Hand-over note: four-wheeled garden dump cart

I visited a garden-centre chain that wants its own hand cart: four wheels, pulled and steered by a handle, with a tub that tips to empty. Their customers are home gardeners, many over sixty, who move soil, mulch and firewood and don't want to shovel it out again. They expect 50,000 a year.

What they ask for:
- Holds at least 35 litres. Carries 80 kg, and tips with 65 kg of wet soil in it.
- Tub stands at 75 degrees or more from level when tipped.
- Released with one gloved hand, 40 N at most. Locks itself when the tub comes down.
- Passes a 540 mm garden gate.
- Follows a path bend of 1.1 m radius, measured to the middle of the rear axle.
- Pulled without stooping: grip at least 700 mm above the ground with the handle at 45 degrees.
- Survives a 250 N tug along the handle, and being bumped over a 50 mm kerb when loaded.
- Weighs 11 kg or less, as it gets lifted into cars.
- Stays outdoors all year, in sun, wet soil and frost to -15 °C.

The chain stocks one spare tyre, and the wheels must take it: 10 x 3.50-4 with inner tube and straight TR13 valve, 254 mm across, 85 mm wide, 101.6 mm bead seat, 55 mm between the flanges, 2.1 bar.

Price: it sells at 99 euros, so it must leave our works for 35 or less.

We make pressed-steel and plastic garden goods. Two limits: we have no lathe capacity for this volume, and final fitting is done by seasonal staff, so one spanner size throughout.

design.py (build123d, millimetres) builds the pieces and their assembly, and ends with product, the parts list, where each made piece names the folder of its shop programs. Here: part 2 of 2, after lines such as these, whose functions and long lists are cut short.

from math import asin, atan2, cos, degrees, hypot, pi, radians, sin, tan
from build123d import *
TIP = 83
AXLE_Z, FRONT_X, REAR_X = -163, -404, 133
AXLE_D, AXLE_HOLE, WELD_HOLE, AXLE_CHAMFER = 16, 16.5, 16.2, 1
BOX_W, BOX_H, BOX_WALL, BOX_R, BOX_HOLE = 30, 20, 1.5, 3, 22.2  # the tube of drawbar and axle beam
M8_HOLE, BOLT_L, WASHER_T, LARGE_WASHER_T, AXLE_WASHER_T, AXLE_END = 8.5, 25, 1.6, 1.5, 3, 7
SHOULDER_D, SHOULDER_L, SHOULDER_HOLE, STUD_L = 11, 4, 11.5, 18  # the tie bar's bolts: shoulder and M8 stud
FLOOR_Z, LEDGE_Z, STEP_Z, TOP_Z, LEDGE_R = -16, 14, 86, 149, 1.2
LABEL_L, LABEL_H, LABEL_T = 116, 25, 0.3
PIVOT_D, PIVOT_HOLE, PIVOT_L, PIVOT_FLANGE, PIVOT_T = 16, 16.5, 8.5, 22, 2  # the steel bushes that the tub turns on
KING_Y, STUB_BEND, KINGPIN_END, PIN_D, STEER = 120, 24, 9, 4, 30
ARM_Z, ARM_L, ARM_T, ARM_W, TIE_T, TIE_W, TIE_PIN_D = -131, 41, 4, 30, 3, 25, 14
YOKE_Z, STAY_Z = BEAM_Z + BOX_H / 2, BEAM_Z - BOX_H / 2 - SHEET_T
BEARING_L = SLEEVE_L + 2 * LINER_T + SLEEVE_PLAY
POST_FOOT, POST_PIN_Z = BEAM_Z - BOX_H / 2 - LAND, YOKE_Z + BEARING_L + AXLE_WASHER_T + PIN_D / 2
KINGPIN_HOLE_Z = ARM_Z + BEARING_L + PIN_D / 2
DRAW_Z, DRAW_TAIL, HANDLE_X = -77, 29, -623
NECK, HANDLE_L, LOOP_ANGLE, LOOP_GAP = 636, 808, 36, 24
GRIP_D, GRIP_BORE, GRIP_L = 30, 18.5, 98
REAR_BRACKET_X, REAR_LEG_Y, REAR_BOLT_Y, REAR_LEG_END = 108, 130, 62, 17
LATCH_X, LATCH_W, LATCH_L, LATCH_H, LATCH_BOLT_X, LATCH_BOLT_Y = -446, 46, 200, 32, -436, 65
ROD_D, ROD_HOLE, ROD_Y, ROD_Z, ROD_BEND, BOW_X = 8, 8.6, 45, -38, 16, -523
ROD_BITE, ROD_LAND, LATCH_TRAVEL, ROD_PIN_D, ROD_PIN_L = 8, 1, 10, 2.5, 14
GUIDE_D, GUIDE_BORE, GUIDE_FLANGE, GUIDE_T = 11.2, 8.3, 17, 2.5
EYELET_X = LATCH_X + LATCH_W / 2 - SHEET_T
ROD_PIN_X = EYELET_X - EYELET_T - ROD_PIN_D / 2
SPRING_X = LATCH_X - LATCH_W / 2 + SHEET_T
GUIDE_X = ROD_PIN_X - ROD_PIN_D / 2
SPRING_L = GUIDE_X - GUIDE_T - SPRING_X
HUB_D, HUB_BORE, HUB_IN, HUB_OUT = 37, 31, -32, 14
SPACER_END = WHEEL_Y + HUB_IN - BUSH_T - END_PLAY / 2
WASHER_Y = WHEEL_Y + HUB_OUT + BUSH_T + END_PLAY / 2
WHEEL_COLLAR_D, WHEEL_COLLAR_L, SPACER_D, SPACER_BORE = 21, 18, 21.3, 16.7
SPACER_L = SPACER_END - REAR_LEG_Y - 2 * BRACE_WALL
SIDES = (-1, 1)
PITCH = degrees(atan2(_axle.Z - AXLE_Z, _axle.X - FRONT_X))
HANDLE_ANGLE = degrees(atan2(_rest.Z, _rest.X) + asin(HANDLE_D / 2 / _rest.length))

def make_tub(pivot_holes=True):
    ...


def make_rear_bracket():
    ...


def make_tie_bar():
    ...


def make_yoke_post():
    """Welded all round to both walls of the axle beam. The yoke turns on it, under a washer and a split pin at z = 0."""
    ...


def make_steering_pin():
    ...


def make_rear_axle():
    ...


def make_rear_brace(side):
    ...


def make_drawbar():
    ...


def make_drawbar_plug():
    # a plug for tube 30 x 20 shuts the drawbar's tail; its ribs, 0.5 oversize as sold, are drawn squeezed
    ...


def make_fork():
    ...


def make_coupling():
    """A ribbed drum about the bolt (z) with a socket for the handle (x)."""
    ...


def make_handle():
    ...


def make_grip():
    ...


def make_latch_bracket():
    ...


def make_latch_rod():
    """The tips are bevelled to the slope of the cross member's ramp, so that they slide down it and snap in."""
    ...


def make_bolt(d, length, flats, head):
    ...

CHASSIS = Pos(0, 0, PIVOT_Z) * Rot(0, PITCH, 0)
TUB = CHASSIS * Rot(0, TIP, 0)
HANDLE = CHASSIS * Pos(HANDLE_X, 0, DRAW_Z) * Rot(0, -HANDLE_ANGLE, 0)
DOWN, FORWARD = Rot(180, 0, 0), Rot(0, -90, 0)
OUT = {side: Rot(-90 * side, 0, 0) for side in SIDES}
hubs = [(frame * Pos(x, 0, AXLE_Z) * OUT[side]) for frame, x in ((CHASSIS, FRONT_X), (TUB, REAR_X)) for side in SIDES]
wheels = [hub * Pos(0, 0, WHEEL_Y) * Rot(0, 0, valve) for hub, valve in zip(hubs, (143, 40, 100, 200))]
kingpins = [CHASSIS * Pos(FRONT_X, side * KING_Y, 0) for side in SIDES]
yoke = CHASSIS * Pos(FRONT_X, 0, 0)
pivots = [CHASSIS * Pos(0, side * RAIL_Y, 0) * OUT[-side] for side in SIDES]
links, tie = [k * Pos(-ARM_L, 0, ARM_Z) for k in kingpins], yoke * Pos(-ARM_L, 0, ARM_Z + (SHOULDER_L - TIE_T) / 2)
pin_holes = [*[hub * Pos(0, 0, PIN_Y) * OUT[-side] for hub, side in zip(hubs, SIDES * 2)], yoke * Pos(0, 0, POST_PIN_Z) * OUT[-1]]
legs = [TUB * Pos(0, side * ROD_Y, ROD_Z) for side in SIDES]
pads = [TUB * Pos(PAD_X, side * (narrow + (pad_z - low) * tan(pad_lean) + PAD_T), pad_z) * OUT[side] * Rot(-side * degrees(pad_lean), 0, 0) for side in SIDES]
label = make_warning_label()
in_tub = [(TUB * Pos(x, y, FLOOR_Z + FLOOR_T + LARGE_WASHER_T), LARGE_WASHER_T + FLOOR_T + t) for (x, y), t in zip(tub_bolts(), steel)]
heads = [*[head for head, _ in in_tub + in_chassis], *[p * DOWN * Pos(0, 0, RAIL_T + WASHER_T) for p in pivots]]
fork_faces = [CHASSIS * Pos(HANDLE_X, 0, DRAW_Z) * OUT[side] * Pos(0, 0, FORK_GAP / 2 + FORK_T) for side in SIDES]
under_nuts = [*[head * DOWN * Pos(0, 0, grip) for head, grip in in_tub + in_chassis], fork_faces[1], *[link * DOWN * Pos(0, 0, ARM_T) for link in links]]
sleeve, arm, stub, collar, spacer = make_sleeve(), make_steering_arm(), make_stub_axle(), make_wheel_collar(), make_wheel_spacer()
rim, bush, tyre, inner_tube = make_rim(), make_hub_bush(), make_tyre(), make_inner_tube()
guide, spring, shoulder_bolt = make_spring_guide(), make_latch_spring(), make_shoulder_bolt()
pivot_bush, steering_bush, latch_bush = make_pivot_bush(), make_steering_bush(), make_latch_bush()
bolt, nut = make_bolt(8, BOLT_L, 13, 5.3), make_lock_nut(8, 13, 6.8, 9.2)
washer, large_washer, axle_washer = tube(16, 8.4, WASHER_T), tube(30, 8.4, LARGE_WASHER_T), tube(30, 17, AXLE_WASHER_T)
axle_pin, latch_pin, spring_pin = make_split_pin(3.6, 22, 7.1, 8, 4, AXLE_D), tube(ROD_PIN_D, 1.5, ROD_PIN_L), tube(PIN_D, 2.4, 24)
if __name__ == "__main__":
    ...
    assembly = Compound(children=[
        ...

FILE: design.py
        *[k * Pos(0, 0, ARM_Z - ARM_T) * Rot(0, 0, 180) * arm for k in kingpins],  # Steering arm
        *[hub * Pos(0, 0, SPACER_END - WHEEL_COLLAR_L) * collar for hub in hubs[:2]],  # Wheel collar
        *[k * Pos(12, 0, KINGPIN_HOLE_Z) * FORWARD * spring_pin for k in kingpins],  # Spring pin
        tie * make_tie_bar(),  # Tie bar-1
        yoke * Pos(-ARM_L, 0, DRAW_Z + BOX_H / 2) * make_steering_pin(),  # Steering pin-1
        yoke * Pos(0, 0, POST_PIN_Z) * make_yoke_post(),  # Yoke post-1
        yoke * Pos(0, 0, DRAW_Z) * make_drawbar(),  # Drawbar-1
        yoke * Pos(DRAW_TAIL, 0, DRAW_Z) * Rot(0, 90, 90) * make_drawbar_plug(),  # Drawbar plug-1
        CHASSIS * Pos(HANDLE_X, 0, DRAW_Z) * make_fork(),  # Fork-1
        HANDLE * OUT[-1] * make_coupling(),  # Coupling-1
        HANDLE * make_handle(),  # Handle-1
        HANDLE * Pos(HANDLE_L, -GRIP_L / 2, 0) * OUT[1] * make_grip(),  # Grip-1
        fork_faces[0] * Pos(0, 0, WASHER_T) * make_bolt(8, 55, 13, 5.3),  # Handle bolt-1
        TUB * make_tub(),  # Tub-1
        *[pad * label for pad in pads],  # Warning label
        *[p * pivot_bush for p in pivots],  # Pivot bush
        TUB * Pos(REAR_BRACKET_X, 0, FLOOR_Z) * make_rear_bracket(),  # Rear bracket-1
        TUB * Pos(REAR_X, 0, AXLE_Z) * make_rear_axle(),  # Rear axle-1
        TUB * make_rear_brace(-1),  # Left rear brace-1
        TUB * make_rear_brace(1),  # Right rear brace-1
        *[hub * Pos(0, 0, SPACER_END - SPACER_L) * spacer for hub in hubs[2:]],  # Wheel spacer
        TUB * Pos(LATCH_X, 0, FLOOR_Z) * make_latch_bracket(),  # Latch bracket-1
        TUB * Pos(0, 0, ROD_Z) * make_latch_rod(),  # Latch rod-1
        *[leg * Pos(EYELET_X, 0, 0) * FORWARD * latch_bush for leg in legs],  # Latch bush
        *[leg * Pos(GUIDE_X, 0, 0) * FORWARD * guide for leg in legs],  # Spring guide
        *[leg * Pos(GUIDE_X - GUIDE_T, 0, 0) * FORWARD * spring for leg in legs],  # Latch spring
        *[leg * Pos(ROD_PIN_X, 0, -ROD_PIN_L / 2) * latch_pin for leg in legs],  # Latch pin
        *[wheel * rim for wheel in wheels],  # Rim
        *[wheel * end * bush for wheel in wheels for end in (Pos(0, 0, HUB_OUT), Pos(0, 0, HUB_IN) * DOWN)],  # Hub bush
        *[wheel * tyre for wheel in wheels],  # Tyre
        *[wheel * inner_tube for wheel in wheels],  # Inner tube
        *[seat * axle_washer for seat in [*[hub * Pos(0, 0, WASHER_Y) for hub in hubs], yoke * Pos(0, 0, YOKE_Z + BEARING_L)]],  # Axle washer
        *[hole * Pos(0, 0, AXLE_D / 2) * axle_pin for hole in pin_holes],  # Axle pin
        *[link * Pos(0, 0, SHOULDER_L) * shoulder_bolt for link in links],  # Shoulder bolt
        *[head * bolt for head in heads],  # Bolt
        *[head * DOWN * large_washer for head, _ in in_tub],  # Large washer
        *[seat * washer for seat in [*under_nuts, fork_faces[0], *[head * DOWN for head in heads[len(in_tub):]]]],  # Washer
        *[seat * nut for seat in [*[s * Pos(0, 0, WASHER_T) for s in under_nuts], *[p * Pos(0, 0, PIVOT_L + PIVOT_T) for p in pivots]]],  # Lock nut
    ])

    def n(piece, *numbers):
        return [f"{piece}-{k}" for k in numbers]

    def at(frame, x=0, y=0, z=0):
        return list((frame * Pos(x, y, z)).position)

    def way(frame, x=0, y=0, z=0):
        return list((frame * Pos(x, y, z)).position - frame.position)

    def put(copies, direction=None, travel=40):
        return {"put": copies, "from": direction, "travel": travel} if direction else {"put": copies}

    def bolted(frame, *numbers):
        return [put(n("Bolt", *numbers), way(frame, z=1), 30), put(n("Washer", *numbers), way(frame, z=-1), 22), put(n("Lock nut", *numbers), way(frame, z=-1), 22)]

    def hinge(name, on, moves, frame, **more):
        return {"name": name, "type": "hinge", "on": on, "moves": moves, "at": at(frame), "axis": way(frame, z=1), **more}

    def made(material, finish, *names):
        return {name: {"folder": name.lower().replace(" ", "_"), "material": material, "finish": finish} for name in names}

    def slotted_pin(size, grams):
        return {"bought": f"slotted spring pin ISO 8752 {size}, heavy duty", "material": "spring steel", "finish": "zinc steel", "grams": grams}

    BLACK, TYRE = "#141416 paint", "pneumatic tyre 10 x 3.50-4 with inner tube, straight valve TR13, 254 x 85, 136 kg"
    UP, UNDER, AHEAD, Y = way(CHASSIS, z=1), way(CHASSIS, z=-1), way(CHASSIS, x=-1), {side: [0, side, 0] for side in SIDES}
    TUB_IN, TUB_UNDER = way(TUB, z=1), way(TUB, z=-1)
    WHEELS = ["front left wheel", "front right wheel", "rear left wheel", "rear right wheel"]
    STUBS = ["left stub", "right stub"]
    HANDLE_DOWN = 180 + PITCH - HANDLE_ANGLE + degrees(asin((HANDLE.position.Z - GRIP_D / 2) / HANDLE_L))  # the grip lies on the ground
    LOWERED = {"handle": -100, "tip": -TIP}

    product = {
        "name": "Garden dump cart",
        "yearly": 50000,
        "pieces": {
            **made("PP", "#222225 plastic", "Tub"),
            **made("mild steel S235", BLACK, "Left rail", "Right rail", "Rear cross member", "Front brace", "Sleeve", "Yoke sleeve", "Stub axle", "Steering arm", "Steering pin",
                   "Wheel collar", "Tie bar", "Rear axle", "Wheel spacer", "Latch bracket"),
            **made("structural steel S355", BLACK, "Front cross member", "Left front leg", "Right front leg", "Rear bracket", "Axle beam", "Stop plate", "Yoke post", "Drawbar", "Fork",
                   "Left rear brace", "Right rear brace"),
            **made("steel C45", "zinc steel", "Latch rod"),  # bright drawn
            **made("cold-heading steel C10C", "zinc steel", "Pivot bush"),
            **made("bolt steel 23MnB4", "zinc steel", "Shoulder bolt"),
            **made("structural steel S355", "#f7df08 paint", "Handle"),
            **made("foam", "#2a2a2a rubber", "Grip"),
            **made("PP-GF30", "#f7df08 plastic", "Rim"),
            **made("PA6", "black plastic", "Coupling", "Hub bush", "Steering bush", "Spring guide"),
            **made("acetal (POM)", "black plastic", "Latch bush", "Thrust ring"),
            **made("stainless steel 304", "stainless steel", "Latch spring"),
            "Tyre": {"bought": TYRE, "material": "rubber", "finish": "black rubber", "grams": 620},
            "Inner tube": {"bought": TYRE, "material": "butyl rubber", "finish": "black rubber", "grams": 120, "flexible": True},
            "Drawbar plug": {"bought": "tube end plug or cap, plug for tube 30 x 20 x 1-2", "material": "polyethylene", "finish": "black plastic", "grams": 3.7},
            "Warning label": {"bought": f"printed PP film label {LABEL_L} x {LABEL_H}, for fusing to PP", "material": "PP", "finish": "#f7df08 plastic", "grams": 0.8},
            "Bolt": {"bought": f"ISO4017 M8x{BOLT_L}", "finish": "zinc steel"},
            "Handle bolt": {"bought": "ISO4017 M8x55", "finish": "zinc steel"},
            "Lock nut": {"bought": "ISO7040 M8"},
            "Washer": {"bought": "ISO7089 M8"},
            "Axle washer": {"bought": "ISO7089 M16"},
            "Large washer": {"bought": "large or penny washer M8, 30 x 1.5, zinc steel", "material": "mild steel", "finish": "zinc steel", "grams": 7.7},
            "Axle pin": {"bought": "opened split pin ISO1234 4 x 22, in 16 mm pin, zinc-plated steel", "material": "mild steel", "finish": "zinc steel", "grams": 2.6, "set": True},
            "Latch pin": slotted_pin("2.5 x 14", 0.35),
            "Spring pin": slotted_pin("4 x 24", 1.5),
        },

        "bodies": {
            "chassis": ["Left rail-1", "Right rail-1"],
            "tub": ["Tub-1", *n("Warning label", 1, 2), "Rear bracket-1", "Rear axle-1", "Left rear brace-1", "Right rear brace-1", "Latch bracket-1", *n("Latch spring", 1, 2), *n("Wheel spacer", 1, 2),
                    *n("Bolt", *range(1, 7)), *n("Large washer", *range(1, 7)), *n("Washer", *range(1, 7)), *n("Lock nut", *range(1, 7)),
                    *n("Latch bush", 1, 2), *n("Axle washer", 3, 4), *n("Axle pin", 3, 4)],
            "latch": ["Latch rod-1", *n("Spring guide", 1, 2), *n("Latch pin", 1, 2)],
            "yoke": ["Drawbar-1", "Drawbar plug-1", "Fork-1", "Stop plate-1", "Yoke sleeve-1", *n("Steering bush", 5, 6), "Steering pin-1", "Handle bolt-1", *n("Washer", 11, 14), "Lock nut-11"],
            "handle": ["Handle-1", "Grip-1", "Coupling-1"],
            "tie bar": ["Tie bar-1"],
            **{name: [*[f"{piece}-{k}" for piece in ("Stub axle", "Steering arm", "Wheel collar", "Spring pin", "Axle washer", "Axle pin", "Shoulder bolt")],
                      f"Washer-{k + 11}", f"Lock nut-{k + 11}"] for k, name in enumerate(STUBS, 1)},
            **{name: [f"Rim-{k}", f"Tyre-{k}", f"Inner tube-{k}", *n("Hub bush", 2 * k - 1, 2 * k)] for k, name in enumerate(WHEELS, 1)},
        },
        "joins": [
            # MIG fillets, made in jigs before the powder coat. Collars and rear axle are welded inboard only; steering pin and arms from below only; the post from above and below
            *[[rail, member, "weld"] for rail in ("Left rail-1", "Right rail-1") for member in ("Front cross member-1", "Rear cross member-1")],
            *[[piece, "Axle beam-1", "weld"] for piece in ("Left front leg-1", "Right front leg-1", "Sleeve-1", "Sleeve-2", "Yoke post-1", "Front brace-1")],
            *[[f"{piece}-{k}", f"Stub axle-{k}", "weld"] for k in (1, 2) for piece in ("Steering arm", "Wheel collar")],
            *[[piece, "Drawbar-1", "weld"] for piece in ("Yoke sleeve-1", "Stop plate-1", "Steering pin-1", "Fork-1")],
            ["Rear axle-1", "Rear bracket-1", "weld"],
            # the slotted pins are a tenth wider as sold, and are drawn closed in their holes
            *[[f"Spring pin-{k}", f"Stub axle-{k}", "press"] for k in (1, 2)], *[[pin, "Latch rod-1", "press"] for pin in n("Latch pin", 1, 2)],
            # light fits, which hold the bushes for assembly; in use each flange is shut in by a washer, spacer, arm or pin, and the hub bushes are keyed
            *[[f"Hub bush-{k}", f"Rim-{(k + 1) // 2}", "press"] for k in range(1, 9)],
            *[[f"Steering bush-{k}", seat, "press"] for k, seat in enumerate(n("Sleeve", 1, 1, 2, 2) + n("Yoke sleeve", 1, 1), 1)],
            *[[piece, "Latch bracket-1", "snap"] for piece in n("Latch bush", 1, 2)],
            *[[f"Tyre-{k}", f"Rim-{k}", "press"] for k in range(1, 5)],  # levered over the flange, and held on its seats by the air
            ["Grip-1", "Handle-1", "press"], ["Drawbar plug-1", "Drawbar-1", "press"],
            *[[piece, "Tub-1", "weld"] for piece in n("Warning label", 1, 2)],  # PP film on PP, fused with a hot press
            # the split pins lie loose in their holes, their legs bent open
            *[[f"Axle pin-{k}", axle, "stake"] for k, axle in enumerate([*n("Stub axle", 1, 2), *n("Rear axle", 1, 1), "Yoke post-1"], 1)],
        ],
        "joints": [
            hinge("tip", "chassis", "tub", CHASSIS * OUT[1], range=[-TIP, 0], after={"handle": -100, "latch": LATCH_TRAVEL}),
            {"name": "latch", "type": "slide", "on": "tub", "moves": "latch", "at": at(TUB, LATCH_X, 0, ROD_Z), "axis": way(TUB, x=-1), "range": [0, LATCH_TRAVEL]},
            hinge("steer", "chassis", "yoke", yoke * Pos(0, 0, DRAW_Z), range=[-STEER, STEER], after=LOWERED, holds_by="hand"),
            # with the tub down, the handle meets the tub's rim some 25 degrees before this range ends
            hinge("handle", "yoke", "handle", HANDLE * OUT[1], range=[-HANDLE_DOWN, 0], holds_by="hand"),
            hinge("tie", "yoke", "tie bar", tie),
            *[hinge(f"{name} kingpin", "chassis", name, k * Pos(0, 0, ARM_Z)) for name, k in zip(STUBS, kingpins)],
            *[{**hinge(name, on, name, wheel), "axis": Y[1]} for name, on, wheel in zip(WHEELS, [*STUBS, "tub", "tub"], wheels)],
        ],
        "loops": [{"between": ["tie bar", name], "at": at(link), "axis": UP} for name, link in zip(STUBS, links)],
        "stops": [
            {"joint": "tip", "at": 0, "between": ["Left rear brace-1", "Rear cross member-1"]},
            {"joint": "tip", "at": -TIP, "between": ["Tub-1", "Front cross member-1"]},
            {"joint": "latch", "at": 0, "between": ["Latch pin-1", "Latch bush-1"]},
            {"joint": "latch", "at": LATCH_TRAVEL, "between": ["Spring guide-1", "Latch bracket-1"]},
            {"joint": "handle", "at": 0, "between": ["Handle-1", "Latch bracket-1"]},
            {"joint": "steer", "at": STEER, "between": ["Stop plate-1", "Left front leg-1"]},
            {"joint": "steer", "at": -STEER, "between": ["Stop plate-1", "Right front leg-1"]},
        ],
        "springs": [{"copy": f"Latch spring-{k}", "from": ["tub", at(leg, SPRING_X)], "to": ["latch", at(leg, SPRING_X + SPRING_L)]} for k, leg in enumerate(legs, 1)],
        "rolls": {"along": [-1, 0, 0], "wheels": [[name, f"Tyre-{k}"] for k, name in enumerate(WHEELS, 1)]},
        "order": [
            {"group": "chassis", "steps": [put(["Front cross member-1", "Rear cross member-1"]), put(["Left rail-1"], Y[-1]), put(["Right rail-1"], Y[1])]},
            {"group": "front frame", "steps": [
                put(["Axle beam-1"]), put(n("Sleeve", 1, 2), UP), put(["Yoke post-1"], UP), put(["Front brace-1"], UNDER), put(["Left front leg-1"], Y[-1], 90), put(["Right front leg-1"], Y[1], 90)]},
            *[{"group": name, "steps": [put([f"Stub axle-{k}"]), put([f"Steering arm-{k}"], UP, 90), put([f"Wheel collar-{k}"], Y[side], 90)]} for k, (name, side) in enumerate(zip(STUBS, SIDES), 1)],
            {"group": "yoke", "steps": [put(["Drawbar-1"]), put(["Yoke sleeve-1"], UNDER), put(["Steering pin-1"], UNDER), put(["Stop plate-1"], UNDER, 60), put(["Fork-1"], AHEAD)]},
            {"group": "bushed yoke", "steps": [put(["@yoke"]), put(["Steering bush-5"], UNDER), put(["Steering bush-6"], UP), put(["Drawbar plug-1"], way(CHASSIS, x=1))]},
            {"group": "rear frame", "steps": [put(["Rear bracket-1"]), put(["Rear axle-1"], Y[1], 380)]},
            {"group": "front axle", "steps": [
                put(["@front frame"]), put(n("Steering bush", 1, 3), UNDER), put(n("Steering bush", 2, 4), UP),
                put(["Thrust ring-1"], UP, 70), put(["@bushed yoke"], UP, 100), put(["Axle washer-5"], UP), put(["Axle pin-5"], Y[-1], 25),
                put(["Tie bar-1"], UNDER), *[put([f"@{name}"], UNDER, 80) for name in STUBS], put(n("Spring pin", 1, 2), AHEAD),
                put(n("Shoulder bolt", 1, 2), UP, 25), put(n("Washer", 12, 13), UNDER, 20), put(n("Lock nut", 12, 13), UNDER, 20)]},
            {"group": "latch", "steps": [
                put(["Latch bracket-1"]), put(n("Latch bush", 1, 2), way(TUB, x=-1), 10),
                *[{"group": f"spring {k}", "steps": [put([f"Spring guide-{k}"]), put([f"Latch spring-{k}"], way(TUB, x=-1))]} for k in (1, 2)],
                put(["@spring 1"], TUB_UNDER), put(["@spring 2"], TUB_UNDER), put(["Latch rod-1"], way(TUB, x=-1), 80), put(n("Latch pin", 1, 2), TUB_UNDER)]},
            {"group": "tub", "steps": [
                put(["Tub-1"]), *[put([f"Warning label-{k}"], Y[side]) for k, side in enumerate(SIDES, 1)], put(n("Large washer", *range(1, 7)), TUB_IN), put(["@latch"], TUB_UNDER), *bolted(TUB, 1, 2), put(["@rear frame"], TUB_UNDER), *bolted(TUB, 3, 4),
                put(["Left rear brace-1"], Y[-1], 120), put(["Right rear brace-1"], Y[1], 120), *bolted(TUB, 5, 6)]},
            *[{"group": name, "steps": [
                put([f"Rim-{k}"]), put([f"Hub bush-{2 * k - 1}"], Y[side]), put([f"Hub bush-{2 * k}"], Y[-side]),
                {"put": [f"Inner tube-{k}"], "in_place": "threaded"},  # tucked in limp after the tyre's first bead, valve first
                put([f"Tyre-{k}"], Y[side], 90)]} for k, (name, side) in enumerate(zip(WHEELS, SIDES * 2), 1)],
            {"group": "handle", "steps": [put(["Handle-1"]), {"put": ["Grip-1"], "along": "Handle-1"}, put(["Coupling-1"], way(HANDLE, x=-1), 50)]},
            put(["@chassis"]), put(["@front axle"], UNDER), put(n("Washer", 15, 16, 17, 18), UP), put(n("Bolt", 7, 8), UP, 30),
            *[{"put": n(piece, 7, 8), "path": [way(CHASSIS, z=-25), way(CHASSIS, x=60)]} for piece in ("Washer", "Lock nut")], *bolted(CHASSIS, 9, 10),
            put(["@tub"], [1, 0, 0], 400),
            *[step for k, side in enumerate(SIDES, 1)
              for step in (put([f"Pivot bush-{k}"], Y[-side], 10), put([f"Lock nut-{k + 13}"], TUB_IN), put([f"Washer-{k + 18}"], Y[side]), put([f"Bolt-{k + 10}"], Y[side], 30))],
            put(["Wheel spacer-1"], Y[-1], 100), put(["Wheel spacer-2"], Y[1], 100),
            *[step for k, (name, side) in enumerate(zip(WHEELS, SIDES * 2), 1)
              for step in (put([f"@{name}"], Y[side], 90), put([f"Axle washer-{k}"], Y[side]), put([f"Axle pin-{k}"], way(pin_holes[k - 1], z=1), 25))],
            put(["@handle"], way(HANDLE, z=1), 80), put(["Washer-14"], Y[-1]), put(["Handle bolt-1"], Y[-1], 60), put(["Washer-11"], Y[1]), put(["Lock nut-11"], Y[1]),
        ],
        "show": [
            {"move": {"handle": -100}, "seconds": 0.8},
            {"move": {"latch": LATCH_TRAVEL}, "seconds": 0.2},
            {"move": {"tip": -TIP}, "seconds": 1.2},
            {"move": {"latch": 0}, "seconds": 0.2},
            {"move": {"roll": 300}, "seconds": 0.8},
            {"move": {"steer": 25}, "seconds": 0.5},
            {"move": {"steer": 0}, "seconds": 0.5},
            {"move": {"latch": LATCH_TRAVEL}, "seconds": 0.3},
            {"move": {"tip": 0}, "seconds": 1.2},
            {"move": {"latch": 0}, "seconds": 0.2},
            {"move": {"handle": 0}, "seconds": 0.6},
        ],
        "carries": [{"on": ["Tub-1"], "newtons": 1000}],
        "spec": {"size": [None, 480, None], "grams": 11000},
    }
